We build field machines to order for fruit research stations, each machine for a single customer. They now ask for a vehicle that drives along an orchard row and picks apples with a robot arm and gripper.

1. Two machines a year.
2. Drives at 1.2 m/s on wet grass, climbs 10° along the row and turns on the spot at the row's end. 150 mm clear underneath.
3. Without the arm, at most 1.25 m wide and 1.3 m long, fruit tray included. At most 200 kg.
4. Picks fruit hanging 0.6 to 1.6 m up and as far as 0.3 m beyond the vehicle's side, from any angle. Arm reach 850 mm; 5 kg at the tool face, gripper included.
5. Joints turn at 180°/s, and a full turn either way unless the arm meets itself, with the gripper connected.
6. Customers write their own joint control and do their own repairs, so every joint must open with hand tools. A sealed bought arm won't do.
7. Tool face to ISO 9409-1-50-4-M6. The arm's foot fits customers' benches: four M8 on a 132 mm circle, two 8 mm dowels on 120 mm. Arm and controls must also run there from a 230 V socket.
8. Holds apples of 60 to 100 mm with at most 12 N at any contact, against a 50 N pull. The tray takes six apples of 70 mm.
9. Carries a depth camera at the hand (90 x 25 x 25 mm, two M3 holes 45 mm apart), and a lidar and a colour camera looking down the row from at least 0.95 m up.
10. 48 V battery, three hours at 600 W average. Battery changed without a hoist.
11. Emergency stops on the vehicle, on the operator's panel and by radio. A radio signal lost for 1 s also stops it.
12. Works in showers, dust and wet grass.

We turn, mill, saw, fold, weld and print in nylon and resin. Suppliers cast, forge, mould, extrude, cut sheet, cut gears, make boards, heat-treat and coat.

## Design

**What the row and its end ask**

At 200 kg the machine weighs 1,962 N. On a 10° slope it needs 341 N, plus about 196 N for rolling on soft grass. Shared by four 520 mm tyres, that is 537 / 4 x 0.26 = 35 N·m a wheel.

Turning on the spot asks more, because the tyres scrub sideways. The arm's worst case is 5 kg held straight out.

**Four driven wheels and no steering**

Steered wheels would spare the grass, but need four pivots and actuators and room for the tyres to swing. Two driven wheels with castors leave the castors to sink in. I drive all four and let the base skid round.

A track wider than the wheelbase makes that easier. With 780 mm and 620 mm, and a friction of 0.6, the scrub takes 1,962 x 0.6 x 310 / 390 = 936 N, or 61 N·m a wheel. Rolling adds 13 N·m. The gearmotors give 46 N·m rated and 120 peak, so they can turn it for a short time. Swap the two sizes and the scrub alone asks 96 N·m by the same sum; rolling and the full slope add 13 and 22, which makes 131 and passes the peak. At 300°/s the tyres run at 1.36 m/s.

**The axle carries the wheel, not the gearbox**

A wheel bolted straight to a gearbox shaft puts every scrub load into the gearbox. Here a steel axle runs in two 35 x 62 x 14 bearings, 36 mm apart, in a turned housing. The wheel's weight, 490 N, overhangs the outer bearing by 31 mm. A side load of 294 N at the tyre's radius adds 76 N·m. The outer bearing sees 490 x 67 / 36 + 76,000 / 36 = 3.0 kN, well inside its static rating of about 10 kN. The gearbox only turns a key.

**A low tub, with the arm at its edge**

Battery, fuses and wheel drives lie in a welded aluminium tub, where their weight is low. Computer, air units and inverter stand on the deck under a cloth cover.

The arm's axis stands 290 mm off centre, toward the trees, with its foot at 798 mm. For an apple at 1.6 m, the last wrist can stand 95 mm above the first. The links then reach out 0.53 m, the wrist 0.08 m and the gripper 0.26 m. That ends 0.5 m beyond the tray's edge. On the centre line it would be 0.2 m, which misses the need.

The cabinet stands on the other side as a counterweight. On level ground, the arm with 5 kg tips with at most 23.4 x 9.81 x 0.8 = 184 N·m. The rest of the machine holds it down with about 162 x 9.81 x 0.39 = 620 N·m. With the arm stretched downhill on a 10° slope, tipping has yet to be worked out from the weighed centre of gravity.

**Six joints from two modules**

A lift column with an 850 mm slide would still need three wrist joints, and the retracted slide would stick out over the deck. A jointed arm folds away and reaches round branches.

The three inner joints share one module and the three wrists a smaller one, so there are six of each a year. Each has a frameless motor, a 101:1 strain wave gear with its own crossed roller bearing, a brake and a drive board. A planetary train of that ratio takes several stages and leaves little room for wires.

- **Shoulder:** the motor gives 1.4 x 101 = 141 N·m before losses, 108 rated and 150 peak. With 5 kg at the tool face and the arm at full stretch I estimate 112 N·m, so that pose can't be held for long. A 1.3 kg gripper and a 0.3 kg apple take off 3.4 x 9.81 x 0.9 = 30 N·m.
- **First wrist:** 5 kg centred 80 mm beyond the tool face asks 5 x 9.81 x 0.188 = 9.2 N·m, and about 10 with the wrist's own weight, against 11 rated.
- **Brake:** a pin drops between the arms of a star on the motor shaft. A rigid star would shock the gear, so it slips between bronze washers at 2 x 0.2 x 260 N x 16.3 mm = 1.7 N·m. That is 172 N·m at the joint, above the drive's peak and below the gear's limit of 284.

**Links that are glued and still come apart**

The upper arm is an 86 mm tube with a flange bonded into each end. The peak torque puts 150,000 / (π x 40.5² x 32) = 0.9 N/mm² into the epoxy. The forearm tube is bonded over 40 mm on the elbow, at 1.1 N/mm². The couplings to the joints are screwed, with dowels for torque.

**Holding an apple without bruising it**

Four fingers close round four small suction cups. Each 10 mm air cylinder pushes with 42 N on a 13 mm lever. A 60 mm apple is touched about 59 mm from the pivot, which gives 9 N; a 100 mm one at 81 mm, which gives 7 N.

Moulded polyurethane fingers would need tooling. Sintered nylon with 0.8 mm skins bends like polyurethane of 2.5 mm, and a 2 mm rubber pad gives grip. The blades flex but don't curl round the fruit, so friction and the cups do the holding: 4 x 6.7 x 0.7 = 19 N, and 4 x 154 mm² x 0.07 = 43 N if the cups seal. A single cup of 34 mm would hold 64 N, but its lip would press on the fruit as hard, against the 12 N allowed. The four lean inward by 15°, between the 13° that suits a 100 mm apple and the 22° of a 60 mm one.

**Wires inside, air outside**

Drives in the cabinet would send eighteen motor leads, and the brake and encoder leads, through the base joint's 19 mm bore. With a board in each joint, only a 48 V pair and a data pair pass.

The five hoses and the camera's cable make a 9.4 mm bundle, which can't pass the wrists' 9 mm bore. They run outside, held on every link, with a loop of 390 to 740 mm at each joint. Near a full turn they bend to about 12 mm, which shortens their life.

**Power, bench use and stops**

Three hours at 600 W are 1.8 kWh; the 48 V, 42 Ah pack holds 2.0. The cabinet takes 230 V from an inverter. That wastes some energy against a direct 48 V feed, but lets the same cabinet run from a wall socket. The panel's button, the pendant's button and the radio open one safety relay, which drops wheels, valves and arm.

**Two machines a year**

No piece pays for a metal mould; the castings need patterns.

- **Tub, lids, cabinet and bearers:** laser-cut sheet, folded and welded where needed.
- **Frame and posts:** sawn profile and tube.
- **Flanges, shafts and axle housings:** turned, so their seats share one axis.
- **Joint housings and elbows:** sand cast in A356, then machined. Their flared shapes would waste most of a solid block.
- **Caps, palm, fingers and filter covers:** sintered nylon. Long pieces get 5 mm holes for M4, because their shrinkage scatters.

Wheels, gearmotors, gears, bearings, cylinders and power units are bought.

**Putting it together, and opening it again**

The tub gets its switches, axle units and wheels, then the other electrics. The battery goes in from below on its tray, and the built-up deck follows. Cabinet and pendant come next. Joints are built aside and mated from the foot outward; gripper and cover come last. Side lids on thumb screws reach the fuses and the battery plug. With the wheels on 100 mm ramps, a trolley jack lowers the pack and rolls it out. A joint opens under its screwed cap, but its stator, rotor, motor encoder ring and cable tube are bonded, and are replaced with the housing, shaft or output flange. The encoder ring also keeps the rear bearing and the brake's star on the shaft.

**Against the brief**

1. Two a year: met, with patterns for the castings.
2. Speed: met, 1.36 m/s. Slope: met in torque, 35 of 46 N·m; grip on wet grass is to be tested. Clearance: met, 168 mm under the tray's screws. Turning: 74 of 120 N·m on the level, to be tested on grass. The full slope adds 22 N·m, which makes 96. A peak of 90 would miss that; the spare quarter allows for turf that grips harder. Every pivot scuffs the turf.
3. Size: met, about 1,135 by 1,150 mm. Mass: estimated 180 kg, to be weighed.
4. Picking zone: met from the vehicle's side, 0.5 m at 1.6 m up and more lower down. Any angle: missed. Fruit at 1.6 m can't be taken from above, nor fruit at the zone's outer edge from behind. Longer links would overload the shoulder: will other angles do for the buyer? Reach: met, 900 mm to a tool face that points ahead. 5 kg: met for short moves, 112 of 150 N·m peak; missed for a steady hold, against 108 rated. With the links straight and only the wrist turned in to the 850 mm asked, it's still 112 - 5 x 9.81 x 0.05 = 110 N·m. The shoulder needs a stronger joint or lighter links, unless short holds will do for the buyer. Before the motor overheats, its drive board must stop the joint and set the brake. That holds 172 N·m dry, but 86 if grease halves the friction, so the washers need a shield and the slip torque a test.
5. Speed: met, 180°/s, which takes 3,030 of the motors' 3,100 rpm. Range: met; the elbow stops at 160° either way, where wrist and shoulder meet. Hose life is to be tested.
6. Joint access: missed for the bonded stators, rotors, motor encoder rings and cable tubes, and for the rear bearings and brake stars behind the rings. All else opens with hand tools. Screwed clamps must replace the glue; their grip has to be worked out. The encoder ring has only about 1 mm free below it, so shaft, cable tube and board posts must grow into the room under the cap to fit its clamp.
7. Tool face: met, four M6 on 50 mm. Foot: met, four M8 holes on 132 mm and two 8 mm dowel holes on 120 mm. Bench supply: open, as it needs a kit that isn't in the model yet. Its wall adapter must join the cabinet's mains lead to an earthed plug, with a 30 mA breaker and a 6 A fuse as in the inverter. Its link plug must take the safety relay's place on the stop cable, and put the two contacts of the pendant's button into the arm's stop loops. The vehicle's reset isn't there, so the safety board must be set to stay off after a stop until the operator switches the arm on again at the pendant.
8. Apple sizes: met, the pads close to about 50 mm and open past 100. Contact force: met, 9 N at the fingers and 154 mm² x 0.07 = 10.8 N at each cup, spread round its lip. Bruising there is to be tested. Pull: 4 x 10.8 + 19 = 62 N with sealed cups, 19 N without; to be tested. The cups share one air line, so one that leaks weakens all four; each must get its own check valve. Whether all four seal on a 60 mm apple is to be tested. Tray: met, eight apples.
9. Cameras and lidar: met, the lower window at 1.07 m and the hand camera's holes 45 mm apart.
10. Three hours: met on paper with a new pack; one that has aged below about 90 % of its capacity falls short and must be replaced. Battery change: met, as the ramps leave 280 - 152 = 128 mm for the jack.
11. Stops: met, with 0.5 s for a lost signal. There is no bumper. Contact bumpers round both ends must open the safety relay. The 150 mm of length left gives each 75 mm, but on wet grass, with a friction of perhaps 0.3, the machine needs 1.2² / (2 x 0.3 x 9.81) = 0.24 m to stop from 1.2 m/s, and more downhill. Braking tests on a wet slope must set a lower speed for driving without an operator beside it.
12. Weather: to be tested. The cabinet's fan filters are the weak place in driving rain, so each filter cover has a hood that stands out 20 mm and opens downward. Whether the cabinet stays cool behind them is to be tested too.

The model that follows has no bumpers, joint clamps, bench kit, cup valves or washer shields. All hold up its release, as do the shoulder's steady load and the buyer's answer on picking angles.

design.py (build123d, millimetres) builds the pieces and their assembly, and ends with product, the parts list, where each made piece names the folder of its shop programs. Its other words: bodies: what moves as one, the first standing still; joins: how the copies of a body hold; joints: a tree, each at 0 in the pose drawn; loops: pins that close a linkage; couples: gears, screws, belts and cables; rolls: how it runs on the floor; springs: their two ends; order: each copy with the way it comes from, and how far; show: about six seconds of the product at work; along: threaded on before the wire is fixed; yearly: how many are made in a year; spec: the ratings, loads, sizes and flows of such a product; drives: what moves each axis; tools: tool points with their payload; harnesses: wires and cables with their ends, holds and runs, cut to length; tolerances: datums, sizes and fits that matter, by piece. Part 1 of 6:

FILE: design.py
"""Apple harvesting mobile manipulator: a skid-steered base, a six-axis arm of 850 mm reach with its cabinet, and a four-fingered air gripper."""
import functools
import math
from collections import defaultdict
from dataclasses import dataclass, replace

from build123d import *


# ---------------------------------------------------------------- standard sizes
G_EIGHTH = 9.728  # G1/8 pipe thread
PITCH = {G_EIGHTH: 0.907, 2.5: 0.45, 3: 0.5, 4: 0.7, 5: 0.8, 6: 1, 8: 1.25, 10: 1.5}
TAP_DRILL = {G_EIGHTH: 8.8, 2.5: 2.05, 3: 2.5, 4: 3.3, 5: 4.2, 6: 5, 8: 6.8, 10: 8.5}
CLEARANCE = {2.5: 2.9, 3: 3.4, 4: 4.5, 5: 5.5, 6: 6.6, 8: 9, 10: 11}
LONG_PRINT_HOLE = 5  # for M4 in a long sintered piece, whose shrinkage scatters
SCREW_HEADS = {  # thread: head across, head high, key
    "ISO4762": {2.5: (4.5, 2.5, 2), 3: (5.5, 3, 2.5), 4: (7, 4, 3), 5: (8.5, 5, 4), 6: (10, 6, 5), 8: (13, 8, 6)},
    "ISO7380": {3: (5.7, 1.65, 2), 4: (7.6, 2.2, 2.5), 5: (9.5, 2.75, 3), 6: (10.5, 3.3, 4)},
    "ISO10642": {3: (6.72, 1.86, 2)},
    "ISO4017": {8: (13, 5.3, 0), 10: (16, 6.4, 0)},
}
SCREW_NAMES = {"ISO4762": "Cap screw", "ISO7380": "Button screw", "ISO10642": "Countersunk screw", "ISO4017": "Bolt"}
NUTS = {3: (5.5, 2.4, 4), 4: (7, 3.2, 5), 6: (10, 5.2, 7), 8: (13, 6.8, 9.2)}  # ISO 10511: across flats, hexagon high, high over the collar
WASHER, WASHER_M8 = (6.4, 12, 1.6), (8.4, 16, 1.6)  # ISO 7089 M6 and M8: bore, across, thick
LEAD_IN = 0.5
SLIP, MILLED_SLIP, BOND, PRESS = 0.04, 0.07, 0.08, 0.02  # on the diameter: a pilot's play in a turned and in a milled bore, a bond line, interference
SPIGOT_PLAY, BEARING_FIT = MILLED_SLIP, 0.01  # a coupling, whose screws draw this play shut; a bearing's rings, k5 and M6
BAND_STRETCH, RUBBER_GRIP = 0.021, 0.03  # the shares by which a rubber band is under size, and a plug over
UP, DOWN, RIGHT, LEFT, FAR, NEAR = (0, 0, 1), (0, 0, -1), (1, 0, 0), (-1, 0, 0), (0, 1, 0), (0, -1, 0)
ON_FACE = (Align.CENTER, Align.CENTER, Align.MIN)
CUT = Mode.SUBTRACT


# ---------------------------------------------------------------- sketches and features
def polar(radius, angle, z=0):
    return (radius * math.cos(math.radians(angle)), radius * math.sin(math.radians(angle)), z)


def angles(count, first=0):
    return [first + 360 * k / count for k in range(count)]


def bolt_circle(diameter, count, z=0, first=0):
    return [polar(diameter / 2, a, z) for a in angles(count, first)]


def corners(across_x, across_y, z=0, centre=(0, 0)):
    return sorted({(centre[0] + i * across_x / 2, centre[1] + j * across_y / 2, z) for i in (-1, 1) for j in (-1, 1)})


def facing(at, way):
    """A place at a point, with its z along way."""
    return Location(Plane(at, z_dir=way))


def steps(start, *lands):
    """(radius, z) along a stepped shaft or bore; a land is (diameter, z at which it ends)."""
    points = []
    for diameter, end in lands:
        points += [(diameter / 2, start), (diameter / 2, end)]
        start = end
    return points


def turned(outside, inside, edge=LEAD_IN):
    """Outer and inner contour of a turned piece, z rising, with a lead-in on each square outer corner."""
    loop, sides = [Vector(*p) for p in outside + inside[::-1]], ([], [])
    for k, p in enumerate(loop):
        before, after = p - loop[k - 1], loop[(k + 1) % len(loop)] - p
        size = round(min(edge, 0.3 * before.length, 0.3 * after.length), 1)
        square = size and p.X > 0 and abs(before.dot(after)) < 1e-9 and before.cross(after).Z > 0
        ends = [p - before.normalized() * size, p + after.normalized() * size] if square else [p]
        sides[k >= len(outside)].extend((round(q.X, 4), round(q.Y, 4)) for q in ends)
    return sides[0], sides[1][::-1]


def outline(points, plane=Plane.XY, radius=0):
    """A sketch of a polygon, its corners rounded."""
    with BuildSketch(plane) as sketch:
        with BuildLine():
            Polyline(*points, close=True)
        make_face()
        if radius:
            fillet(sketch.vertices(), radius)
    return sketch.sketch


def half_section(contours):
    return outline(contours[0] + contours[1][::-1], Plane.XZ)


def ring_section(bore, outer, z0, z1, edge=0.3):
    return half_section(turned(steps(z0, (outer, z1)), steps(z0, (bore, z1)), edge))


def rounded(width, height, radius, plane=Plane.XY, at=(0, 0)):
    with BuildSketch(plane) as sketch:
        with Locations(at):
            RectangleRounded(width, height, radius)
    return sketch.sketch


def folded(points, thickness, radius, plane):
    """The section of a bent sheet: one face runs along the points, the metal lies to its left; radius is the inner one."""
    line = [Vector(*p) for p in points]
    ways = [(b - a).normalized() for a, b in zip(line, line[1:])]
    turns = list(zip([ways[0], *ways], [*ways, ways[-1]]))
    other = [p + Vector(0, 0, 1).cross(a + b) * (thickness / (1 + a.dot(b))) for p, (a, b) in zip(line, turns)]
    with BuildSketch(plane) as sketch:
        with BuildLine():
            Polyline(*line, *other[::-1], close=True)
        make_face()
        for p, q, (a, b) in list(zip(line, other, turns))[1:-1]:
            inner, outer = (q, p) if a.cross(b).Z > 0 else (p, q)
            fillet(sketch.vertices().sort_by_distance(inner)[0], radius)
            fillet(sketch.vertices().sort_by_distance(outer)[0], radius + thickness)
    return sketch.sketch


def block(x, y, z, mode=Mode.ADD):
    """A box between two values on each axis."""
    with Locations((min(x), min(y), min(z))):
        Box(abs(x[1] - x[0]), abs(y[1] - y[0]), abs(z[1] - z[0]), align=Align.MIN, mode=mode)


def boss(diameter, length, *spots, way=UP, mode=Mode.ADD):
    """A cylinder standing on each spot."""
    with Locations(*[facing(p, way) for p in spots or [(0, 0, 0)]]):
        Cylinder(diameter / 2, length, align=ON_FACE, mode=mode)


def hexagon(across_flats, z=0):
    with BuildSketch(Plane.XY.offset(z)) as sketch:
        RegularPolygon(across_flats / 2, 6, major_radius=False)
    return sketch.sketch


@dataclass(frozen=True)
class Drilled:
    at: tuple
    along: tuple
    d: float
    depth: float
    thread: float = 0
    thread_depth: float = 0
    countersink: float = 0
    reamed: bool = False
    through: bool = True


def plain(d, depth, spots, along=DOWN, **more):
    return [Drilled(p, along, d, depth, **more) for p in spots]


def tapped(thread, depth, spots, along=DOWN, through=False):
    pilot = depth if through else depth + math.ceil(3 * PITCH[thread])
    return [Drilled(p, along, TAP_DRILL[thread], pilot, thread, depth, through=through) for p in spots]


def radial(hole, diameter, count, z, first=0):
    """A hole repeated round z, each pointing at the axis."""
    return [replace(hole[0], at=polar(diameter / 2, a, z), along=polar(-1, a)) for a in angles(count, first)]


def moved(holes, frame):
    return [replace(h, at=tuple(point(frame, h.at)), along=tuple(direction(frame, h.along))) for h in holes]


def drill(holes):
    """Cuts a table of holes into the part that is being built."""
    patterns = defaultdict(list)
    for h in holes:
        patterns[h.d, h.depth, h.thread, h.thread_depth, h.countersink, h.reamed].append(facing(h.at, h.along))
    for (d, depth, thread, thread_depth, countersink, reamed), places in patterns.items():
        with Locations(*places):
            Cylinder(d / 2, depth, align=ON_FACE, mode=CUT)
            if thread:
                Cylinder(thread / 2, thread_depth, align=ON_FACE, mode=CUT)
            if reamed:
                with Locations((0, 0, depth)):
                    Cone(d / 2 - 0.1, 0, 0.3 * d, align=ON_FACE, mode=CUT)
            if countersink:
                Cone(countersink / 2, d / 4, countersink / 2 - d / 4, align=ON_FACE, mode=CUT)


def point(frame, p=(0, 0, 0)):
    return [round(v, 4) for v in (frame * Pos(*p)).position]


def direction(frame, way=UP):
    return [round(v, 6) for v in (frame * Pos(*way)).position - frame.position]


# ---------------------------------------------------------------- standard parts
def make_screw(standard, d, length):
    across, high, key = SCREW_HEADS[standard][d]
    shank = [(0, -length), (0.4 * d, -length), (d / 2, 0.1 * d - length)]
    head = {"ISO4762": [(d / 2, 0), (across / 2, 0), (across / 2, 0.9 * high), (0.45 * across, high), (0, high)],
            "ISO7380": [(d / 2, 0), (across / 2, 0), (across / 2, 0.15 * high), (0.4 * across, 0.6 * high), (0.25 * across, high), (0, high)],
            "ISO10642": [(d / 2, -high), (across / 2, 0), (0, 0)],
            "ISO4017": [(d / 2, 0), (0, 0)]}[standard]
    with BuildPart() as part:
        revolve(outline(shank + head, Plane.XZ), Axis.Z)
        if key:
            extrude(hexagon(key, head[-1][1]), -0.55 * high, mode=CUT)
        else:
            extrude(hexagon(across), high)
    return part.part


def make_nut(d):
    with BuildPart() as part:
        extrude(hexagon(NUTS[d][0]), NUTS[d][1])
        boss(0.87 * NUTS[d][0], NUTS[d][2])
        Hole(d / 2)
    return part.part


def make_ring(bore, outer, z0, z1, edge=0.3):
    with BuildPart() as part:
        revolve(ring_section(bore, outer, z0, z1, edge), Axis.Z)
    return part.part


def make_bearing(bore, outer, width, ring):
    race = bore + 0.32 * (outer - bore)
    return make_ring(bore, race, 0, width) if ring == "inner" else make_ring(race + 0.06, outer, 0, width)


def make_lip_seal(shaft, outer, width):
    lip, case = shaft / 2, outer / 2
    with BuildPart() as part:
        revolve(outline([(lip + 0.6, width), (case, width), (case, 0.4), (case - 0.4, 0), (case - 1.2, 0), (case - 1.2, width - 1.2),
                         (lip + 1.6, width - 1.2), (lip + 1.2, 0.5), (lip, 0.5), (lip, 1.2)], Plane.XZ), Axis.Z)
    return part.part


def make_turned(contours, holes=()):
    with BuildPart() as part:
        revolve(half_section(contours), Axis.Z)
        drill(holes)
    return part.part


# ---------------------------------------------------------------- arm: sizes
ARM_AT = (290, 70, 798)  # middle of the mounting face
SHOULDER_HEIGHT, UPPER_ARM, FOREARM, WRIST_OFFSET, TOOL_REACH = 89.2, 425, 392.3, 109.2, 82.3
POSE = (2, 77, 121, -44, -90, 0)  # base, upper arm above level, elbow, wrists 1 to 3

# A coupling: the output flange's skirt goes over the next link's spigot. Two dowels clock it and take its torque; radial screws under the flat ring clamp it.
SKIRT, SPIGOT, SCREW_LINE, BRIGHT_RIM, FLAT_RING, WEAR_RING = 11, 10, 5.5, 1.7, 1, 1
# A face seal: the rubber flat ring is longer than its seat, and presses the PTFE wear ring on the housing's turned mouth with about 150 N (wrists 80).
# The wear ring floats clear of the flange; the flat ring's own lip wipes the mouth outside it.
RUNNING_GAP, SEAL_SQUEEZE, WIPER_SQUEEZE, WIPER_TIP = 0.4, 0.4, 0.2, 0.4
DOWEL_LENGTH, DOWEL_SEAT, DOWEL_SLIP, DOWEL_POSITION = 10, 4.5, 0.03, 0.02  # a dowel is pressed into one piece, and slips into the other
COUNTERSINK, SHAFT_EDGE = 6.8, 0.3
CAP_SLANT, CAP_WALL, CAP_BEAD, CAP_TAPER = 10, 2, 0.6, 0.5
BEARING_FLANGE_PILOT, POST_HEIGHT, BOARD_THICK, TUBE_HEAD = 2.5, 11, 1.6, 2
# The brake's star turns on the motor shaft between two keyed bronze washers, which a wave spring presses on it.
# At a friction of 0.2 it slips at 1.7 N m (wrists 0.4): 172 (41) at the joint, over the drive's peak and under the gear's limit of 284 (54).
FRICTION_WASHER, STAR_THICK, WAVE_FITTED, WAVE_FREE, WAVES = 1, 2, 1.2, 1.8, 4
# Each encoder ring has a master track of 32 pole pairs and a nonius track of 31, read across 0.4 mm by differential Hall sensors.
# The field of such fine poles halves every 0.3 mm (large joints 0.45), so neither ring reaches the other's sensor.
POLE_PAIRS, SENSOR_HEIGHT, AIR_GAP, CODE_RING, SET_SCREW = 32, 0.9, 0.4, 2.2, (2.5, 3)
SENSOR_GAP = SENSOR_HEIGHT + AIR_GAP
RETAINER_THICK, RETAINER_PLAY, WIRE_BUSH = 2, 0.7, 7
POST_ANGLE, BRAKE_ANGLE, LEAD_ANGLE, FLANGE_SCREW_ANGLE = 60, 120, 240, 38
BOARD_PLUGS = {"J1": -33, "J2": 33, "J3": 208, "J4": 156, "J5": 86}  # bore, branch, motor, brake, fused outlet for the wrists
PIN_D, PIN_TIP, PIN_STROKE, PIN_COLLAR, COIL_UNDERSIDE, COIL_TOP = 3, -3, 3.6, (8, 7), 13, 26  # collar: across, z of its top
SOLENOID_FEET, LEAD_HOLE = [(6.5, -9), (6.5, 9)], 6.5


@dataclass(frozen=True)
class JointSize:
    """One joint module. z is its axis, toward the cap."""
    name: str
    body: float  # across the housing
    rim: float  # across each coupling
    output: float  # z of the output face
    shoulder: float  # x of the branch's face
    spigot: float
    spigot_bore: float
    coupling_screws: int
    dowels: tuple  # diameter, and the angle to each side of x
    cap_seat: float  # z of the slanted rim on the axis
    cap_top: float
    cap_edge: float
    cap_screws: tuple  # circle, count, first angle, thread, length
    room: float  # bore under the cap
    gear: tuple  # size, outer ring, circular spline, flexspline cup
    gear_z: tuple  # output face, face of the outer ring, seat
    ring_screws: tuple  # circle, count, thread, length
    spline_screws: tuple
    bearing: tuple  # name, bore, outside, width
    seal: tuple  # shaft, outside, width
    motor: tuple  # stator outside, air gap, rotor bore, length
    shaft: tuple  # wave generator seat, tail, bore
    tube: tuple  # cable tube outside, bore, head
    clutch: tuple  # washers and wave spring across, depth of the shaft's flat, the spring's strip, its newtons as fitted
    clip: tuple  # DIN 471: groove diameter, groove width, outside
    encoder: tuple  # sensor, pole width, distance between the tracks, height of the output ring's hub
    bundle: float  # across the four bus wires
    slot: float  # width of the wire way in the branch
    pin_radius: float
    lead_radius: float
    torque: tuple  # rated, peak, N m

    mouth = property(lambda s: s.output + SKIRT)
    socket_floor = property(lambda s: s.output + SPIGOT + 0.2)
    front_bearing = property(lambda s: s.gear_z[0] - s.bearing[3])
    hub_end = property(lambda s: s.front_bearing - 5.5)
    partition_top = property(lambda s: s.gear_z[2] + s.seal[2] + 1.5)
    stator_z = property(lambda s: s.partition_top + 1.5)
    stator_top = property(lambda s: s.stator_z + s.motor[3])
    rear_bearing = property(lambda s: s.stator_top + 1)
    ledge = property(lambda s: s.rear_bearing + BEARING_FLANGE_PILOT)
    flange_top = property(lambda s: s.rear_bearing + s.bearing[3] + 2)
    star_z = property(lambda s: s.flange_top + FRICTION_WASHER)
    wave_z = property(lambda s: s.star_z + STAR_THICK + FRICTION_WASHER)
    clip_z = property(lambda s: s.wave_z + WAVE_FITTED)
    board_z = property(lambda s: s.flange_top + POST_HEIGHT)
    board_top = property(lambda s: s.board_z + BOARD_THICK)
    shaft_end = property(lambda s: s.board_z - SENSOR_GAP)
    master_track = property(lambda s: POLE_PAIRS * s.encoder[1] / math.pi)
    code_ring = property(lambda s: round(2 * s.master_track + 3))
    hub_top = property(lambda s: s.board_top + SENSOR_GAP + s.encoder[3])
    tube_end = property(lambda s: s.hub_top + RETAINER_PLAY + RETAINER_THICK)
    retainer_top = property(lambda s: s.tube_end + RETAINER_PLAY + RETAINER_THICK)
    first_screw = property(lambda s: 180 / s.coupling_screws * (s is LARGE))
    post_circle = property(lambda s: s.room - 11)
    flange_circle = property(lambda s: s.motor[0] + 8)
    branch_floor = property(lambda s: s.body / 2 - 0.5)
    slot_floor = property(lambda s: s.motor[0] / 2 + 4.5)
    slot_z = property(lambda s: (-s.slot / 2, s.spigot_bore / 2 - 1))


LARGE = JointSize("Large", body=120, rim=116, output=-71, shoulder=65, spigot=104, spigot_bore=86, coupling_screws=20, dowels=(5, 72),
                  cap_seat=50, cap_top=71, cap_edge=10, cap_screws=(111, 4, 45, 3, 16), room=104,
                  gear=(25, 110, 85, 62), gear_z=(-55, -45, -23), ring_screws=(102, 12, 4, 30), spline_screws=(77, 16, 4, 12),
                  bearing=("6806", 30, 42, 7), seal=(35, 45, 5), motor=(85, 52, 38, 27), shaft=(32, 28, 24), tube=(22, 19, 30),
                  clutch=(37, 0.7, 0.6, 260), clip=(26.6, 1.6, 33), encoder=("iC-MU200", 2, 4, 10), bundle=3.6,
                  slot=22, pin_radius=30, lead_radius=38, torque=(108, 150))
SMALL = JointSize("Small", body=78, rim=75, output=-51.7, shoulder=43, spigot=67, spigot_bore=55, coupling_screws=6, dowels=(3, 80),
                  cap_seat=35, cap_top=56, cap_edge=8, cap_screws=(71.5, 3, 60, 2.5, 16), room=66,
                  gear=(14, 70, 50, 35), gear_z=(-37.5, -30.5, -15.5), ring_screws=(64, 8, 3, 20), spline_screws=(44, 8, 3, 10),
                  bearing=("6803", 17, 26, 5), seal=(20, 28, 4), motor=(50, 30, 22, 16), shaft=(18.5, 16, 13), tube=(12, 9, 19),
                  clutch=(22, 0.5, 0.3, 105), clip=(15.2, 1.1, 19.6), encoder=("iC-MU", 1.28, 3.6, 5.8), bundle=2.8,
                  slot=15, pin_radius=20.5, lead_radius=23, torque=(11, 28))

UPPER_ARM_OFFSET = LARGE.shoulder - LARGE.output  # 136
WRIST_STEP = SMALL.shoulder - SMALL.output  # 94.7
FOREARM_STEP = UPPER_ARM_OFFSET + WRIST_STEP - WRIST_OFFSET  # 121.5
BRANCH = Rot(0, 90, 0)  # turns z into the branch's direction
UPPER_TUBE, UPPER_TUBE_BORE, TUBE_FLANGE, TUBE_SCREWS = 86, 80, SPIGOT + DOWEL_SEAT, (95, 10)
FOREARM_BORE, ELBOW_NOSE, ELBOW_WALL = 66, 100, 4.5
ELBOW_SPIGOT = 40  # the forearm tube is bonded on it: the elbow's peak torque shears the epoxy with 1.1 N/mm2
ELBOW_FACE = FOREARM_STEP + LARGE.output
# Sections of the elbow from the joint to the tube: (x, z) inside the bend, (x, z) outside it, half width.
ELBOW_ROWS = [((58, ELBOW_FACE), (-58, ELBOW_FACE), 58), ((59, 48), (-56, 26), 58), ((61, 46), (-43, -4), 57), ((65, 44), (-15, -31), 55),
              ((73, 42), (25, -44), 51), ((85, 40), (66, -43), 45), ((ELBOW_NOSE, 37.5), (ELBOW_NOSE, -37.5), 37.5)]
ELBOW_PLUG = Drilled((-31, 0, -19.5), tuple(direction(Rot(0, 44, 0))), 13, 7)  # gives a way to the wires
FOOT_D, FOOT_THICK, FOOT_BOLTS, FOOT_BOLT_SEAT, FOOT_NOTCH, FOOT_CABLE_Z = 149, 15, 132, 7, 20, 8.8
FOOT_FLOOR, FOOT_DRAIN = 4.5, 30
CORD_GRIP, CORD_GRIP_X, CORD_GRIP_SPAN, CORD_SQUEEZE = (8, 24, 10), 31, 16, 0.6  # a bridge over the cable's jacket, inside the foot
FOOT_SHOULDER = SHOULDER_HEIGHT + LARGE.output
FOOT_DOWELS = bolt_circle(120, 2, 0, 90)
TOOL_FLANGE = TOOL_REACH + SMALL.output  # from its shoulder to the tool face
TOOL_CIRCLE, TOOL_PILOT, TOOL_RECESS, TOOL_SOCKET_Z = 50, 63, 31.5, 9  # ISO 9409-1-50-4-M6
TOOL_FLOOR, TOOL_BOARD, TOOL_BOARD_SCREWS, TOOL_SPACER = 16.5, 53, (44, 2), 3
TOOL_PLUG_X, TOOL_PLUG_PEGS = -20, (4.8, 7.5, 1.7)  # Nano-Fit header; its pegs: ahead of its middle, apart, across


# ---------------------------------------------------------------- arm: joint pieces
def spigot_holes(s, shoulder, way=1):
    wall = (s.spigot - s.spigot_bore) / 2 + 0.5
    return radial(tapped(3, wall, [None], through=True), s.spigot, s.coupling_screws, shoulder + way * SCREW_LINE, s.first_screw)


def socket_holes(s, outside, z):
    return radial(plain(CLEARANCE[3], (outside - s.spigot) / 2 + 0.5, [None], countersink=COUNTERSINK), outside, s.coupling_screws, z, s.first_screw)


def dowel_spots(s, z, turn=0):
    """They don't lie opposite each other, so a coupling fits one way only."""
    return [polar((s.spigot + s.spigot_bore) / 4, turn + side * s.dowels[1], z) for side in (-1, 1)]


def dowel_holes(s, shoulder, way=1):
    """In a spigot's end."""
    return plain(s.dowels[0] + DOWEL_SLIP, DOWEL_LENGTH - DOWEL_SEAT + 1, dowel_spots(s, shoulder + way * SPIGOT), (0, 0, -way), reamed=True, through=False)


def clocking_hole(outside, bore, z):
    """For the radial dowel at each end of the forearm tube"""
    return radial(plain(SMALL.dowels[0], (outside - bore) / 2 + 0.5, [None], reamed=True), outside, 1, z, 150)


def spigot_section(s, plane, length=SPIGOT):
    r = (s.spigot - SPIGOT_PLAY) / 2
    return outline([(0, 0), (r, 0), (r, length - LEAD_IN), (r - LEAD_IN, length), (0, length)], plane)


def cap_plane(s, lift=0):
    return Plane((0, 0, s.cap_seat + lift), x_dir=direction(Rot(0, -CAP_SLANT, 0), RIGHT), z_dir=direction(Rot(0, -CAP_SLANT, 0)))


def cap_screw_spots(s, lift=0):
    circle, count, first = s.cap_screws[:3]
    return [(x, y, s.cap_seat + lift + x * math.tan(math.radians(CAP_SLANT))) for x, y, _ in bolt_circle(circle, count, 0, first)]


def gear_spots(screws, z):
    return bolt_circle(screws[0], screws[1], z, 180 / screws[1])


def branch_body(s):
    """The branch, flaring into the barrel in a saddle that is wide at the flanks and tight at both rims."""
    barrel, r = s.body / 2 - 0.5, s.rim / 2
    rings = [[] for _ in range(9)]
    for angle in angles(36, 90):
        cos, sin, _ = polar(1, angle)
        crease = Vector(math.sqrt(barrel ** 2 - (r * cos) ** 2), r * cos, r * sin)
        rim = Vector(s.shoulder, crease.Y, crease.Z)
        spread = 1.2 + 0.16 * r * cos ** 2
        onward = Vector(-r * cos ** 2 / crease.X, cos, sin).normalized() * spread + crease
        foot = Vector(onward.X, onward.Y).normalized() * barrel + Vector(0, 0, onward.Z)
        for k, ring in enumerate(rings):
            t = k / (len(rings) - 1)
            ring.append(rim * (1 - t) ** 3 + (crease + (rim - crease) * 0.2) * 3 * t * (1 - t) ** 2 + crease * 3 * t * t * (1 - t) + foot * t ** 3)
    rings.append([Vector(-5, 0.8 * p.Y, 0.8 * p.Z) for p in rings[0]])
    wires = [Wire([Edge.make_spline(ring, periodic=True, parameters=list(range(len(ring) + 1)))]) for ring in rings]
    return Solid(Shell([Face(wires[0]), *Shell.make_loft(wires[:-1]).faces(), *Shell.make_loft(wires[-2:], True).faces(), Face(wires[-1])])).fix()


@functools.cache
def housing_body(s):
    with BuildPart() as part:
        with Locations((0, 0, s.mouth)):
            Cylinder(s.body / 2, s.cap_top - s.mouth, rotation=(0, 0, 180), align=ON_FACE)
        add(branch_body(s))
    return part.part


def housing_holes(s):
    holes = {"gear": tapped(s.ring_screws[2], 2 * s.ring_screws[2] + 1, gear_spots(s.ring_screws, s.gear_z[2]), UP),
             "flange": tapped(3, 7, bolt_circle(s.flange_circle, 3, s.ledge, FLANGE_SCREW_ANGLE)),
             "cap": tapped(s.cap_screws[3], 9, cap_screw_spots(s, 0.5)),
             "spigot": moved(spigot_holes(s, s.shoulder) + dowel_holes(s, s.shoulder), BRANCH)}
    if s is LARGE:
        holes["tube"] = moved(tapped(4, 9, gear_spots(TUBE_SCREWS, s.shoulder + SPIGOT)), BRANCH)
    else:
        holes["tube"] = moved(clocking_hole(s.spigot, s.spigot_bore, -s.shoulder - SCREW_LINE), BRANCH * Rot(0, 180, 0))
    return holes


def housing_bores(s):
    """(diameter, z at which it ends), from the mouth to the cap."""
    return [(s.gear[1], s.gear_z[2]), (s.seal[1] - 4, s.gear_z[2] + 1.5), (s.seal[1], s.partition_top), (s.motor[0] - 5, s.stator_z),
            (s.motor[0], s.ledge), (s.room, s.cap_top)]


def make_housing(s):
    bore = steps(s.mouth, *housing_bores(s))
    for k, step in ((9, -1), (0, 1)):  # lead-ins for stator and gear
        r, z = bore[k]
        bore[k:k + 1] = [(r + LEAD_IN, z), (r, z + step * LEAD_IN)][::step]
    with BuildPart() as part:
        add(housing_body(s))
        split(bisect_by=cap_plane(s), keep=Keep.BOTTOM)
        revolve(spigot_section(s, Plane((s.shoulder, 0, 0), x_dir=FAR, z_dir=DOWN)), Axis.X)
        revolve(outline([(0, s.mouth), *bore, (0, s.cap_top)], Plane.YZ), Axis.Z, mode=CUT)
        boss(s.spigot_bore, s.rim, (s.branch_floor, 0, 0), way=RIGHT, mode=CUT)
        with BuildSketch(Plane.YZ.offset(s.slot_floor)):
            with Locations((0, sum(s.slot_z) / 2)):
                SlotOverall(s.slot_z[1] - s.slot_z[0], s.slot, rotation=90)
        extrude(amount=s.rim, mode=CUT)
        drill(sum(housing_holes(s).values(), []))
    return part.part


CAP_GRIP = 9  # under each cap screw's head
CAP_GASKET, CAP_JOINT = 1.5, 1  # the foam, free and squeezed


def make_cap_gasket(s):
    with BuildPart() as part:
        with BuildSketch():
            Circle(s.body / 2)
            Circle(s.room / 2, mode=CUT)
            with Locations(*[cap_plane(s).to_local_coords(Vector(p)) for p in cap_screw_spots(s)]):
                Circle(CLEARANCE[s.cap_screws[3]] / 2, mode=CUT)
        extrude(amount=CAP_GASKET)
    return part.part


def make_cap(s):
    r, low, thread = s.body / 2, s.cap_seat - s.body / 8, s.cap_screws[3]
    with BuildPart() as room:
        with Locations((0, 0, low)):
            Cone(r - CAP_WALL, r - CAP_TAPER - CAP_WALL, s.cap_top - CAP_WALL - low, align=ON_FACE)
        fillet(room.edges().sort_by(Axis.Z)[-1], s.cap_edge - CAP_WALL)
        boss(2 * thread + 5, s.body, *cap_screw_spots(s, -s.body / 2), mode=CUT)
    with BuildPart() as part:
        with Locations((0, 0, low)):
            Cone(r, r - CAP_TAPER, s.cap_top - low, align=ON_FACE)
        fillet(part.edges().sort_by(Axis.Z)[-1], s.cap_edge)
        with BuildSketch(cap_plane(s)):
            Ellipse((r + CAP_BEAD) / math.cos(math.radians(CAP_SLANT)), r + CAP_BEAD)
        extrude(amount=3.5, dir=UP)
        add(room.part, mode=CUT)
        split(bisect_by=cap_plane(s, CAP_JOINT), keep=Keep.TOP)
        boss(2 * thread + 0.8, s.body, *cap_screw_spots(s, CAP_GRIP), mode=CUT)
        for spot, angle in zip(cap_screw_spots(s, CAP_GRIP), angles(*s.cap_screws[1:3])):  # scallops open to the outside
            with Locations(Pos(*spot) * Rot(0, 0, angle)):
                Box(10, 2 * thread + 0.8, s.body, align=(Align.MIN, Align.CENTER, Align.MIN), mode=CUT)
        drill(plain(CLEARANCE[thread], 2 * CAP_GRIP, cap_screw_spots(s, CAP_GRIP)))
    return part.part


def output_flange_contours(s):
    face, skirt_top = s.gear_z[0], s.mouth - RUNNING_GAP - WEAR_RING
    outside = steps(s.output, (s.rim, s.output + BRIGHT_RIM), (s.rim - 2 * FLAT_RING, skirt_top), (s.gear[1] - 0.6, face + 2))
    inside = steps(s.output, (s.tube[0] + SLIP, s.front_bearing - 1), (s.bearing[2] - 3, s.front_bearing), (s.bearing[2] - BEARING_FIT, face), (s.gear[2] + SLIP, face + 2))
    return turned(outside, inside, 0.3)


def output_flange_pocket(s):
    """The socket round the bearing hub: hub diameter, z of the hub's end, outer diameter, z of the floor."""
    return s.bearing[2] + 7, s.hub_end, s.spigot, s.socket_floor


def output_flange_holes(s):
    return {"spline": plain(CLEARANCE[s.spline_screws[2]], s.gear_z[0] - s.socket_floor, gear_spots(s.spline_screws, s.socket_floor), UP),
            "dowels": plain(s.dowels[0], s.gear_z[0] + 2 - s.socket_floor, dowel_spots(s, s.socket_floor), UP, reamed=True),
            "skirt": socket_holes(s, s.rim - 2 * FLAT_RING, s.output + SCREW_LINE)}


def make_output_flange(s):
    hub, hub_end, socket, floor = output_flange_pocket(s)
    with BuildPart() as part:
        revolve(half_section(output_flange_contours(s)), Axis.Z)
        revolve(outline([(0, s.output), (socket / 2 + LEAD_IN, s.output), (socket / 2, s.output + LEAD_IN), (socket / 2, floor), (hub / 2, floor),
                         (hub / 2, hub_end), (0, hub_end)], Plane.XZ), Axis.Z, mode=CUT)
        drill(sum(output_flange_holes(s).values(), []))
    return part.part


def cable_tube_contours(s):
    """Its head seats on the output flange's hub and holds it square; the mouth in the head is flared for the wires."""
    (outer, bore, head), start = s.tube, s.hub_end - TUBE_HEAD
    outside, _ = turned(steps(start, (head, s.hub_end), (outer, s.tube_end)), steps(start, (bore, s.tube_end)), 0.3)
    return outside, [(bore / 2 + 1.6, start), (bore / 2 + 0.5, start + 0.7), (bore / 2, s.hub_end), (bore / 2, s.tube_end)]


def make_cable_tube(s):
    return make_turned(cable_tube_contours(s))


def make_wear_ring(s):
    return make_ring(s.gear[1] - 0.2, s.rim, 0, WEAR_RING, 0)


def make_flat_ring(s):
    """Drawn at its free size."""
    bore, outer, step, tip = (s.rim / 2 - FLAT_RING) * (1 - BAND_STRETCH), (s.rim + s.body) / 4, SKIRT - WEAR_RING + SEAL_SQUEEZE, SKIRT + WIPER_SQUEEZE
    with BuildPart() as part:
        revolve(outline([(bore, BRIGHT_RIM), (outer, BRIGHT_RIM), (outer, step - WIPER_TIP), (outer + WIPER_TIP, tip), (outer, tip), (s.rim / 2, step), (bore, step)], Plane.XZ), Axis.Z)
    return part.part


def rotor_span(s):
    return s.stator_z + 3, s.stator_top - 3


def shaft_steps(s):
    journal, (low, high), end = s.bearing[1] + BEARING_FIT, rotor_span(s), s.shaft_end
    outside = steps(s.front_bearing, (journal, s.gear_z[0]), (s.shaft[0] + 2 * PRESS, s.gear_z[1] + 1), (s.seal[0], low - 2), (s.motor[2] + 2.5, low),
                    (s.motor[2] - BOND, high), (s.bearing[1] + 2.5, s.rear_bearing), (journal, s.flange_top), (s.shaft[1], end - CODE_RING),
                    (s.shaft[1] - 1 - SLIP, end))
    return outside, steps(s.front_bearing, (s.shaft[2], end))


def clip_groove(s):
    """z of its flanks; the spring holds the circlip against the upper one."""
    return s.clip_z - 0.1, s.clip_z - 0.1 + s.clip[1]


def shaft_flat(s):
    return s.shaft[1] / 2 - s.clutch[1]


def make_motor_shaft(s):
    with BuildPart() as part:
        revolve(half_section(turned(*shaft_steps(s), SHAFT_EDGE)), Axis.Z)
        revolve(ring_section(s.clip[0], s.clutch[0], *clip_groove(s), 0), Axis.Z, mode=CUT)
        block((shaft_flat(s), s.shaft[1]), (-s.shaft[1], s.shaft[1]), (s.flange_top, s.shaft_end), CUT)
    return part.part


def brake_place(s):
    return Rot(0, 0, BRAKE_ANGLE) * Pos(s.pin_radius, 0, s.flange_top)


def bearing_flange_contours(s):
    return turned(steps(s.rear_bearing, (s.motor[0] - MILLED_SLIP, s.ledge), (s.room - 1, s.flange_top)),
                  steps(s.rear_bearing, (s.bearing[2] - BEARING_FIT, s.flange_top - 1.9), (s.bearing[2] - 3, s.flange_top)), 0.3)


def bearing_flange_holes(s):
    thick = s.flange_top - s.rear_bearing
    return (plain(CLEARANCE[3], thick, bolt_circle(s.flange_circle, 3, s.flange_top, FLANGE_SCREW_ANGLE))
            + plain(LEAD_HOLE, thick, [polar(s.lead_radius, LEAD_ANGLE, s.flange_top)])
            + plain(PIN_D + 0.1, thick, [polar(s.pin_radius, BRAKE_ANGLE, s.flange_top)])  # guides the brake's pin right under the star
            + tapped(3, thick, bolt_circle(s.post_circle, 3, s.flange_top, POST_ANGLE), through=True)
            + tapped(2.5, thick, [tuple(point(brake_place(s), (x, y, 0))) for x, y in SOLENOID_FEET], through=True))


def make_bearing_flange(s):
    return make_turned(bearing_flange_contours(s), bearing_flange_holes(s))


def make_brake_star(s):
    """Its tips pass the pin's stem, and meet the pin's collar once that has dropped."""
    tip = s.pin_radius - PIN_D / 2 - 0.6
    with BuildPart() as part:
        with BuildSketch() as star:
            Circle(s.clutch[0] / 2 + 1)
            for angle in (30, 90, 150):
                Rectangle(2 * tip, 4, rotation=angle)
            fillet([v for v in star.vertices() if Vector(v).length < tip], 2)
            Circle(s.shaft[1] / 2 + 0.12, mode=CUT)
        extrude(amount=STAR_THICK)
    return part.part


def make_friction_washer(s):
    with BuildPart() as part:
        with BuildSketch():
            Circle(s.clutch[0] / 2)
            Circle(s.shaft[1] / 2 + 0.08, mode=CUT)
            with Locations((shaft_flat(s) + 0.08, 0)):
                Rectangle(1, 0.45 * s.shaft[1], align=(Align.MIN, Align.CENTER))
        extrude(amount=FRICTION_WASHER)
    return part.part


def make_wave_spring(s):
    """Drawn at its free height, about its middle."""
    strip, spots = s.clutch[2], angles(8 * WAVES)
    rise = lambda angle: (WAVE_FREE - strip) / 2 * math.cos(math.radians(WAVES * angle)) - strip / 2
    rims = [Edge.make_spline([polar(d / 2, a, rise(a)) for a in spots], periodic=True, parameters=[*spots, 360]) for d in (s.shaft[1] + 0.6, s.clutch[0])]
    with BuildPart() as part:
        add(Solid.extrude(Face.make_surface_from_curves(*rims), (0, 0, strip)))
    return part.part


def plug_radius(s):
    return (s.room + s.tube[0]) / 4 + 2


def make_drive_board(s):
    edge = s.room / 2 - 1
    with BuildPart() as part:
        with BuildSketch() as board:
            Circle(edge)
            for angle, start, width in ((BRAKE_ANGLE, s.pin_radius - 5.5, 13), (LEAD_ANGLE, s.lead_radius - 3, 8), (0, edge - 6, 12)):
                with Locations(Rot(0, 0, angle) * Pos(start, 0)):
                    Rectangle(edge, width, align=(Align.MIN, Align.CENTER), mode=CUT)
            fillet(board.vertices(), 1)
            Circle(s.tube[0] / 2 + 1, mode=CUT)
        extrude(amount=BOARD_THICK)
        drill(plain(3.2, BOARD_THICK, bolt_circle(s.post_circle, 3, BOARD_THICK, POST_ANGLE)))
    return part.part


def make_wire_retainer(s):
    """Steadies the cable tube's tail, and roofs it with a bush that holds the wires on the axis, clear of the turning rim."""
    high, roof = s.tube_end - s.board_top, s.retainer_top - s.board_top
    with BuildPart() as part:
        with BuildSketch(Plane.XY.offset(high - RETAINER_THICK)):
            with PolarLocations(s.post_circle / 4, 3, POST_ANGLE):
                Rectangle(s.post_circle / 2, 4)
        extrude(amount=RETAINER_THICK)
        boss(s.tube[0] + 6, roof - high + RETAINER_THICK, (0, 0, roof), way=DOWN)
        fillet(part.edges().sort_by(Axis.Z)[-1], 1.5)
        boss(s.tube[0] + 0.6, high + RETAINER_PLAY, mode=CUT)
        boss(WIRE_BUSH, roof, mode=CUT)
        boss(6.5, high, *bolt_circle(s.post_circle, 3, 0, POST_ANGLE))
        drill(plain(CLEARANCE[3], high, bolt_circle(s.post_circle, 3, high, POST_ANGLE)))
    return part.part


# ---------------------------------------------------------------- arm: bought joint parts
def roller_race(s, play):
    """(radius, z) along the crossed rollers' race, from the output side inward."""
    r, middle = s.gear[2] / 2 + 1.5 + play, (s.gear_z[1] + s.gear_z[2] - 3) / 2
    return [(r, s.gear_z[1]), (r, middle - 2), (r + 2, middle), (r, middle + 2), (r, s.gear_z[2] - 3 + 10 * play)]


def make_flexspline(s):
    """The hat-shaped flexspline with the outer ring of the crossed roller bearing."""
    (face, front, seat), outer, cup = s.gear_z, (s.gear[1] - SLIP) / 2, s.gear[3] / 2
    with BuildPart() as part:
        revolve(outline([(outer, front), *roller_race(s, 0.04), (cup + 0.4, seat - 2.6), (cup + 0.4, face + 1), (cup - 0.2, face + 1), (cup - 0.2, seat),
                         (outer - LEAD_IN, seat), (outer, seat - LEAD_IN)], Plane.XZ), Axis.Z)
        drill(plain(CLEARANCE[s.ring_screws[2]], seat - front, gear_spots(s.ring_screws, front), UP))
    return part.part


def spline_holes(s):
    return tapped(s.spline_screws[2], 2.5 * s.spline_screws[2], gear_spots(s.spline_screws, s.gear_z[0]), UP)


def make_circular_spline(s):
    """The circular spline with the inner ring of the crossed roller bearing."""
    (face, front, seat), outer, bore = s.gear_z, s.gear[2] / 2, s.gear[3] / 2 + 0.5
    with BuildPart() as part:
        revolve(outline([(bore, face), (outer - LEAD_IN, face), (outer, face + LEAD_IN), (outer, front), *roller_race(s, 0), (bore, seat - 3)], Plane.XZ), Axis.Z)
        drill(spline_holes(s))
    return part.part


def make_wave_generator(s):
    return make_ring(s.shaft[0], s.gear[3] - 0.5, s.gear_z[0] + 1, s.gear_z[1] + 1)


def make_stator(s):
    outer, bore, _, length = s.motor
    with BuildPart() as part:
        revolve(ring_section(outer - 7, outer - BOND, 0, length), Axis.Z)
        revolve(ring_section(bore + 0.5, outer - 2, 3, length - 3, 0), Axis.Z)
        with Locations((0, 0, length / 2)), PolarLocations((outer + bore - 3) / 4, 18):  # coils
            Box((outer - bore - 7) / 2, 0.14 * bore, length - 1)
    return part.part


def make_rotor(s):
    return make_ring(s.motor[2], s.motor[1] - 0.5, *rotor_span(s))


def track_radius(s):
    """Where the board's two sensors stand: midway between a ring's two tracks."""
    return s.master_track - s.encoder[2] / 2


def make_motor_encoder(s):
    return make_ring(s.shaft[1] - 1, s.code_ring, s.shaft_end - CODE_RING, s.shaft_end, 0.1)


def hub_holes(s):
    return radial(tapped(SET_SCREW[0], SET_SCREW[1] + 0.3, [None], through=True), s.tube[0] + 2 * SET_SCREW[1], 1, s.hub_top - 2, 180)


def make_joint_encoder(s):
    low = s.board_top + SENSOR_GAP
    return make_turned(turned(steps(low, (s.code_ring, low + CODE_RING), (s.tube[0] + 2 * SET_SCREW[1], s.hub_top)), steps(low, (s.tube[0] + SLIP, s.hub_top)), 0.3), hub_holes(s))


def make_set_screw(d, length):
    with BuildPart() as part:
        boss(d, length, way=DOWN)
        chamfer(part.edges().sort_by(Axis.Z)[0], 0.2 * d)
        extrude(hexagon(d / 2), -length / 2, mode=CUT)
    return part.part


def make_brake_solenoid():
    with BuildPart() as part:
        block((3.5, 9.5), (-12, 12), (0, 2))
        block((4.5, 6), (-5.5, 5.5), (0, COIL_TOP))
        block((-4.5, 6), (-5.5, 5.5), (COIL_UNDERSIDE, COIL_TOP))
        boss(PIN_D + 0.06, 10, (0, 0, COIL_UNDERSIDE), mode=CUT)
        boss(PIN_COLLAR[0] + 0.8, 2, mode=CUT)
        drill(plain(CLEARANCE[2.5], 2, [(x, y, 2) for x, y in SOLENOID_FEET]))
    return part.part


def make_brake_pin():
    top = COIL_UNDERSIDE + 10
    return make_turned(turned(steps(PIN_TIP, (PIN_D, PIN_STROKE), PIN_COLLAR, (PIN_D, top)), steps(PIN_TIP, (0, top)), 0.2))


def make_brake_spring():
    return make_ring(4.2, 5, 0, COIL_UNDERSIDE - PIN_COLLAR[1], 0)


def make_lead_bush():
    return make_ring(LEAD_HOLE - 1.5, LEAD_HOLE * (1 + RUBBER_GRIP), -4.4, 0)


def make_wire_bush(s):
    return make_turned(turned(steps(-RETAINER_THICK, (WIRE_BUSH * (1 + RUBBER_GRIP), 0), (WIRE_BUSH + 2, 0.8)), steps(-RETAINER_THICK, (s.bundle, 0.8))))


def make_board_post():
    with BuildPart() as part:
        extrude(hexagon(5), POST_HEIGHT)
        boss(3, 4, way=DOWN)
        boss(3, 7, (0, 0, POST_HEIGHT), way=DOWN, mode=CUT)
    return part.part


# ---------------------------------------------------------------- arm: foot, links and tool flange
FOOT = turned(steps(0, (FOOT_D, FOOT_THICK), (LARGE.rim, FOOT_SHOULDER), (LARGE.spigot - SPIGOT_PLAY, FOOT_SHOULDER + SPIGOT)),
              steps(0, (FOOT_DRAIN, FOOT_FLOOR), (LARGE.spigot_bore, FOOT_SHOULDER + SPIGOT)))
FOOT_HOLES = {"bolts": plain(8.5, FOOT_BOLT_SEAT, bolt_circle(FOOT_BOLTS, 4, FOOT_BOLT_SEAT, 45)),
              "dowels": plain(8 + DOWEL_SLIP, 9, FOOT_DOWELS, UP, reamed=True, through=False),
              "grommet": plain(10, 4, [(FOOT_D / 2, 0, FOOT_CABLE_Z)], LEFT, through=False),
              "cable": plain(8.5, (FOOT_D - LARGE.spigot_bore) / 2 + 1, [(FOOT_D / 2, 0, FOOT_CABLE_Z)], LEFT),
              "grip": tapped(3, FOOT_FLOOR, corners(0, CORD_GRIP_SPAN, 0, (CORD_GRIP_X, 0)), UP, through=True),
              "spigot": spigot_holes(LARGE, FOOT_SHOULDER) + dowel_holes(LARGE, FOOT_SHOULDER)}
FOOT_NOTCH_CENTRE = FOOT_BOLTS / 2 + 2.3


def make_foot():
    with BuildPart() as part:
        revolve(half_section(FOOT), Axis.Z)
        with BuildSketch(Plane.XY.offset(FOOT_BOLT_SEAT)):
            with PolarLocations(FOOT_NOTCH_CENTRE + FOOT_NOTCH / 2, 4, 45):
                SlotCenterToCenter(FOOT_NOTCH, FOOT_NOTCH)
        extrude(amount=FOOT_THICK, mode=CUT)
        drill(sum(FOOT_HOLES.values(), []))
        for h in FOOT_HOLES["grommet"]:  # the seat ends in the drill's cone
            with Locations(facing(h.at, h.along) * Pos(0, 0, h.depth)):
                Cone(h.d / 2, 0, 0.3 * h.d, align=ON_FACE, mode=CUT)
    return part.part


def make_cord_grip():
    with BuildPart() as part:
        extrude(rounded(*CORD_GRIP[:2], 3), CORD_GRIP[2])
        with BuildSketch(Plane.YZ):
            SlotOverall(2 * (GLAND_BORE - CORD_SQUEEZE), GLAND_BORE, rotation=90)
        extrude(amount=CORD_GRIP[0], both=True, mode=CUT)
        drill(plain(CLEARANCE[3], CORD_GRIP[2], corners(0, CORD_GRIP_SPAN), UP))
    return part.part


def make_grommet(hole, bore, length):
    return make_turned(turned(steps(-length, (hole * (1 + RUBBER_GRIP), 0), (hole + 4, 2)), steps(-length, (bore, 2))))


UPPER_TUBE_LENGTH = UPPER_ARM - 2 * LARGE.shoulder
FLANGE_SPIGOT = (81, 74, 32)  # across, bore, long: each flange is bonded into the tube, and the shoulder's peak torque shears the epoxy with 0.9 N/mm2
TUBE_END, FLANGE_END = UPPER_TUBE_LENGTH - TUBE_FLANGE, TUBE_FLANGE + FLANGE_SPIGOT[2]
UPPER_ARM_TUBE = turned(steps(TUBE_FLANGE, (UPPER_TUBE, TUBE_END)),
                        steps(TUBE_FLANGE, (FLANGE_SPIGOT[0], FLANGE_END + 1), (UPPER_TUBE_BORE, UPPER_TUBE_LENGTH - FLANGE_END - 1), (FLANGE_SPIGOT[0], TUBE_END)))
FLANGE_RELIEF = 0.3  # the flange's rim stands clear of the housing's shoulder, so that its floor bears under the screws
UPPER_ARM_FLANGE = turned(steps(FLANGE_RELIEF, (LARGE.rim, TUBE_FLANGE), (FLANGE_SPIGOT[0] - BOND, FLANGE_END)), steps(FLANGE_RELIEF, (LARGE.spigot, SPIGOT), (FLANGE_SPIGOT[1], FLANGE_END)))
UPPER_FLANGE_DOWELS = plain(LARGE.dowels[0], DOWEL_SEAT, dowel_spots(LARGE, SPIGOT), UP, reamed=True)
UPPER_FLANGE_HOLES = plain(CLEARANCE[4], TUBE_FLANGE - SPIGOT, gear_spots(TUBE_SCREWS, SPIGOT), UP) + UPPER_FLANGE_DOWELS


def make_upper_arm_tube():
    return make_turned(UPPER_ARM_TUBE)


def make_upper_arm_flange():
    return make_turned(UPPER_ARM_FLANGE, UPPER_FLANGE_HOLES)


FOREARM_LENGTH = FOREARM - ELBOW_NOSE - SMALL.shoulder
FOREARM_RING_SEAT = FOREARM_LENGTH - (SKIRT - BRIGHT_RIM + 0.2)
FOREARM_TUBE = turned(steps(0, (SMALL.rim, FOREARM_RING_SEAT), (SMALL.rim - 2 * FLAT_RING, FOREARM_LENGTH)),
                      steps(0, (SMALL.spigot, ELBOW_SPIGOT + 1), (FOREARM_BORE, FOREARM_LENGTH - SPIGOT - 1), (SMALL.spigot, FOREARM_LENGTH)))
FOREARM_HOLES = socket_holes(SMALL, SMALL.rim, SCREW_LINE) + socket_holes(SMALL, SMALL.rim - 2 * FLAT_RING, FOREARM_LENGTH - SCREW_LINE)
FOREARM_DOWELS = clocking_hole(SMALL.rim, SMALL.spigot, SCREW_LINE) + clocking_hole(SMALL.rim - 2 * FLAT_RING, SMALL.spigot, FOREARM_LENGTH - SCREW_LINE)

FOREARM_SEAMS, SEAM_WIDTH, SEAM_DEPTH = (12, FOREARM_LENGTH - 24), 0.8, 0.3  # set off a collar at each end


def make_forearm_tube():
    with BuildPart() as part:
        revolve(half_section(FOREARM_TUBE), Axis.Z)
        for z in FOREARM_SEAMS:
            revolve(ring_section(SMALL.rim - 2 * SEAM_DEPTH, SMALL.body, z - SEAM_WIDTH / 2, z + SEAM_WIDTH / 2, 0), Axis.Z, mode=CUT)
        drill(FOREARM_HOLES + FOREARM_DOWELS)
    return part.part


def elbow_sections(walls):
    sections = []
    for (inner, outer, half), wall in zip(ELBOW_ROWS, walls):
        a, b = Vector(inner[0], 0, inner[1]), Vector(outer[0], 0, outer[1])
        plane = Plane((a + b) / 2, x_dir=a - b, z_dir=(a - b).cross(Vector(FAR)))
        with BuildSketch(plane) as section:
            Ellipse((a - b).length / 2 - wall, half - wall)
        sections.append(section.sketch)
    return sections


@functools.cache
def elbow_body(room=False):
    """The elbow's outside, or the cored room in it, which narrows at both spigots."""
    with BuildPart() as part:
        loft(elbow_sections([18, 8, *[ELBOW_WALL] * 3, 6, 12.5] if room else [0] * len(ELBOW_ROWS)))
    return part.part


ELBOW_HOLES = ([ELBOW_PLUG] + spigot_holes(LARGE, ELBOW_FACE) + dowel_holes(LARGE, ELBOW_FACE)
               + moved(spigot_holes(SMALL, ELBOW_NOSE) + clocking_hole(SMALL.spigot, SMALL.spigot_bore, ELBOW_NOSE + SCREW_LINE), BRANCH))
ELBOW_BORED = 2  # both spigots are bored this far past their shoulders


def make_elbow():
    with BuildPart() as part:
        add(elbow_body())
        add(elbow_body(room=True), mode=CUT)
        revolve(spigot_section(LARGE, Plane.YZ.shift_origin((0, 0, ELBOW_FACE))), Axis.Z)
        revolve(spigot_section(SMALL, Plane((ELBOW_NOSE, 0, 0), x_dir=FAR, z_dir=DOWN), ELBOW_SPIGOT), Axis.X)
        boss(LARGE.spigot_bore, 20, (0, 0, ELBOW_FACE - ELBOW_BORED), mode=CUT)
        boss(SMALL.spigot_bore, ELBOW_SPIGOT + ELBOW_BORED, (ELBOW_NOSE - ELBOW_BORED, 0, 0), way=RIGHT, mode=CUT)
        drill(ELBOW_HOLES)
    return part.part


TOOL_FLANGE_CONTOURS = turned(steps(-SPIGOT, (SMALL.spigot - SPIGOT_PLAY, 0), (SMALL.rim, TOOL_FLANGE - 6.5), (TOOL_PILOT, TOOL_FLANGE)),
                              steps(-SPIGOT, (SMALL.spigot_bore, TOOL_FLOOR), (0, TOOL_FLANGE - 6), (TOOL_RECESS, TOOL_FLANGE)))
TOOL_FLANGE_HOLES = (tapped(6, 8, bolt_circle(TOOL_CIRCLE, 4, TOOL_FLANGE, 45)) + spigot_holes(SMALL, 0, -1) + dowel_holes(SMALL, 0, -1)
                     + tapped(3, 7, bolt_circle(*TOOL_BOARD_SCREWS, TOOL_FLOOR, 90), UP)
                     + plain(6, 8, [polar(TOOL_CIRCLE / 2, 0, TOOL_FLANGE)], reamed=True, through=False)
                     + radial(tapped(8, 11, [None], through=True), SMALL.rim, 1, TOOL_SOCKET_Z))


def make_tool_flange():
    outside, inside = TOOL_FLANGE_CONTOURS
    floor = [r for r, _ in inside].index(0) + 1
    with BuildPart() as part:
        revolve(outline(inside[:floor][::-1] + outside + inside[floor:][::-1], Plane.XZ), Axis.Z)
        drill(TOOL_FLANGE_HOLES)
    return part.part


def make_elbow_plug():
    with BuildPart() as part:
        boss(ELBOW_PLUG.d * (1 + RUBBER_GRIP), 4, (0, 0, 1.2))
        with Locations((0, 0, -7)):
            Sphere(10, mode=CUT)
    return part.part


def make_tool_socket():
    return make_turned(turned(steps(-10, (8, 0), (10, 3)), steps(-10, (0, 3)), 0.3))


def make_socket_cap():
    with BuildPart() as part:
        boss(12, 4, (0, 0, 0.5))
        fillet(part.edges().sort_by(Axis.Z)[-1], 1)
        boss(10 * (1 - 2 * RUBBER_GRIP), 3, mode=CUT)
    return part.part


def make_tool_board():
    with BuildPart() as part:
        boss(TOOL_BOARD, BOARD_THICK)
        drill(plain(3.2, BOARD_THICK, bolt_circle(*TOOL_BOARD_SCREWS, BOARD_THICK, 90))
              + plain(TOOL_PLUG_PEGS[2], BOARD_THICK, corners(0, TOOL_PLUG_PEGS[1], BOARD_THICK, (TOOL_PLUG_X + TOOL_PLUG_PEGS[0], 0))))
    return part.part


# ---------------------------------------------------------------- gripper: z from the tool face; a finger's linkage lies in x and z
STAND_OFF_D, STAND_OFF_WALL, STAND_OFF_FLOOR, PALM_Z, PALM_D, PALM_THICK, TOWER_D, TOWER_TOP = 70, 3, 8, 146, 94, 8, 22, 200
NECK = [(STAND_OFF_D, 0), (STAND_OFF_D, 12), (60, 24), (60, 42), (79, 68), (90, 98), (PALM_D, PALM_Z)]  # across, z: slim behind, swelling round the cylinders
PALM_SWELL, PALM_FACE, PALM_EDGE, PALM_WALL, PALM_SEAM = (118, 178), 218, 16, 2.5, 0.4  # its covers: across and z of the widest place, z of the face, its radius
KNUCKLE_SLOT = [(11, 180), (11, 184), (16.5, 189), (16.5, PALM_FACE + 1)]  # half width, z
PALM_TOP, PALM_COVER_FOOT = PALM_Z + PALM_THICK, 3
PALM_SCREWS = bolt_circle(78, 4, PALM_Z)
FINGER_ANGLES = angles(4, 45)
CYLINDER_D, CYLINDER_LENGTH, CYLINDER_NOSE, NOSE_THREAD, STROKE = 15, 55, 12, 12, (-7.6, 2.4)  # ISO 6432, bore 10
CYLINDER_BACK = PALM_Z - CYLINDER_LENGTH
CYLINDER_PORT = tapped(5, 5, [(0, 0, CYLINDER_BACK)], UP)
# A flow control in each port meters 0.6 l/min of free air in, so the rod moves at 20 mm/s and the finger meets the fruit at 0.1 m/s. It lets the air out freely.
FLOW_CONTROL_D, FLOW_CONTROL_LENGTH, FLOW_CONTROL_STUD = 9, 22, 4
ROD_THREAD, ROD_NUT = (16, 28), 3.2  # ISO 6432: the M4 thread of the retracted rod, from the mounting shoulder (WF, WF + AM)
CLEVIS_GAP, CLEVIS_WIDTH, CLEVIS_PIN, CLEVIS_REACH, CLEVIS_THROAT = 4.2, 8, 4, 16, 8  # ISO 8140, M4
ROD_PIN, LINK_PIN, FINGER_PIVOT = (29.5, PALM_Z + ROD_THREAD[1] + CLEVIS_THROAT - STROKE[0]), (31, 203), (18, 204)
LINK_THICK, PALM_LUG, FORK_GAP, KNUCKLE_WIDTH, LINK_PIN_D = 3, 10, 10.6, 20, 3
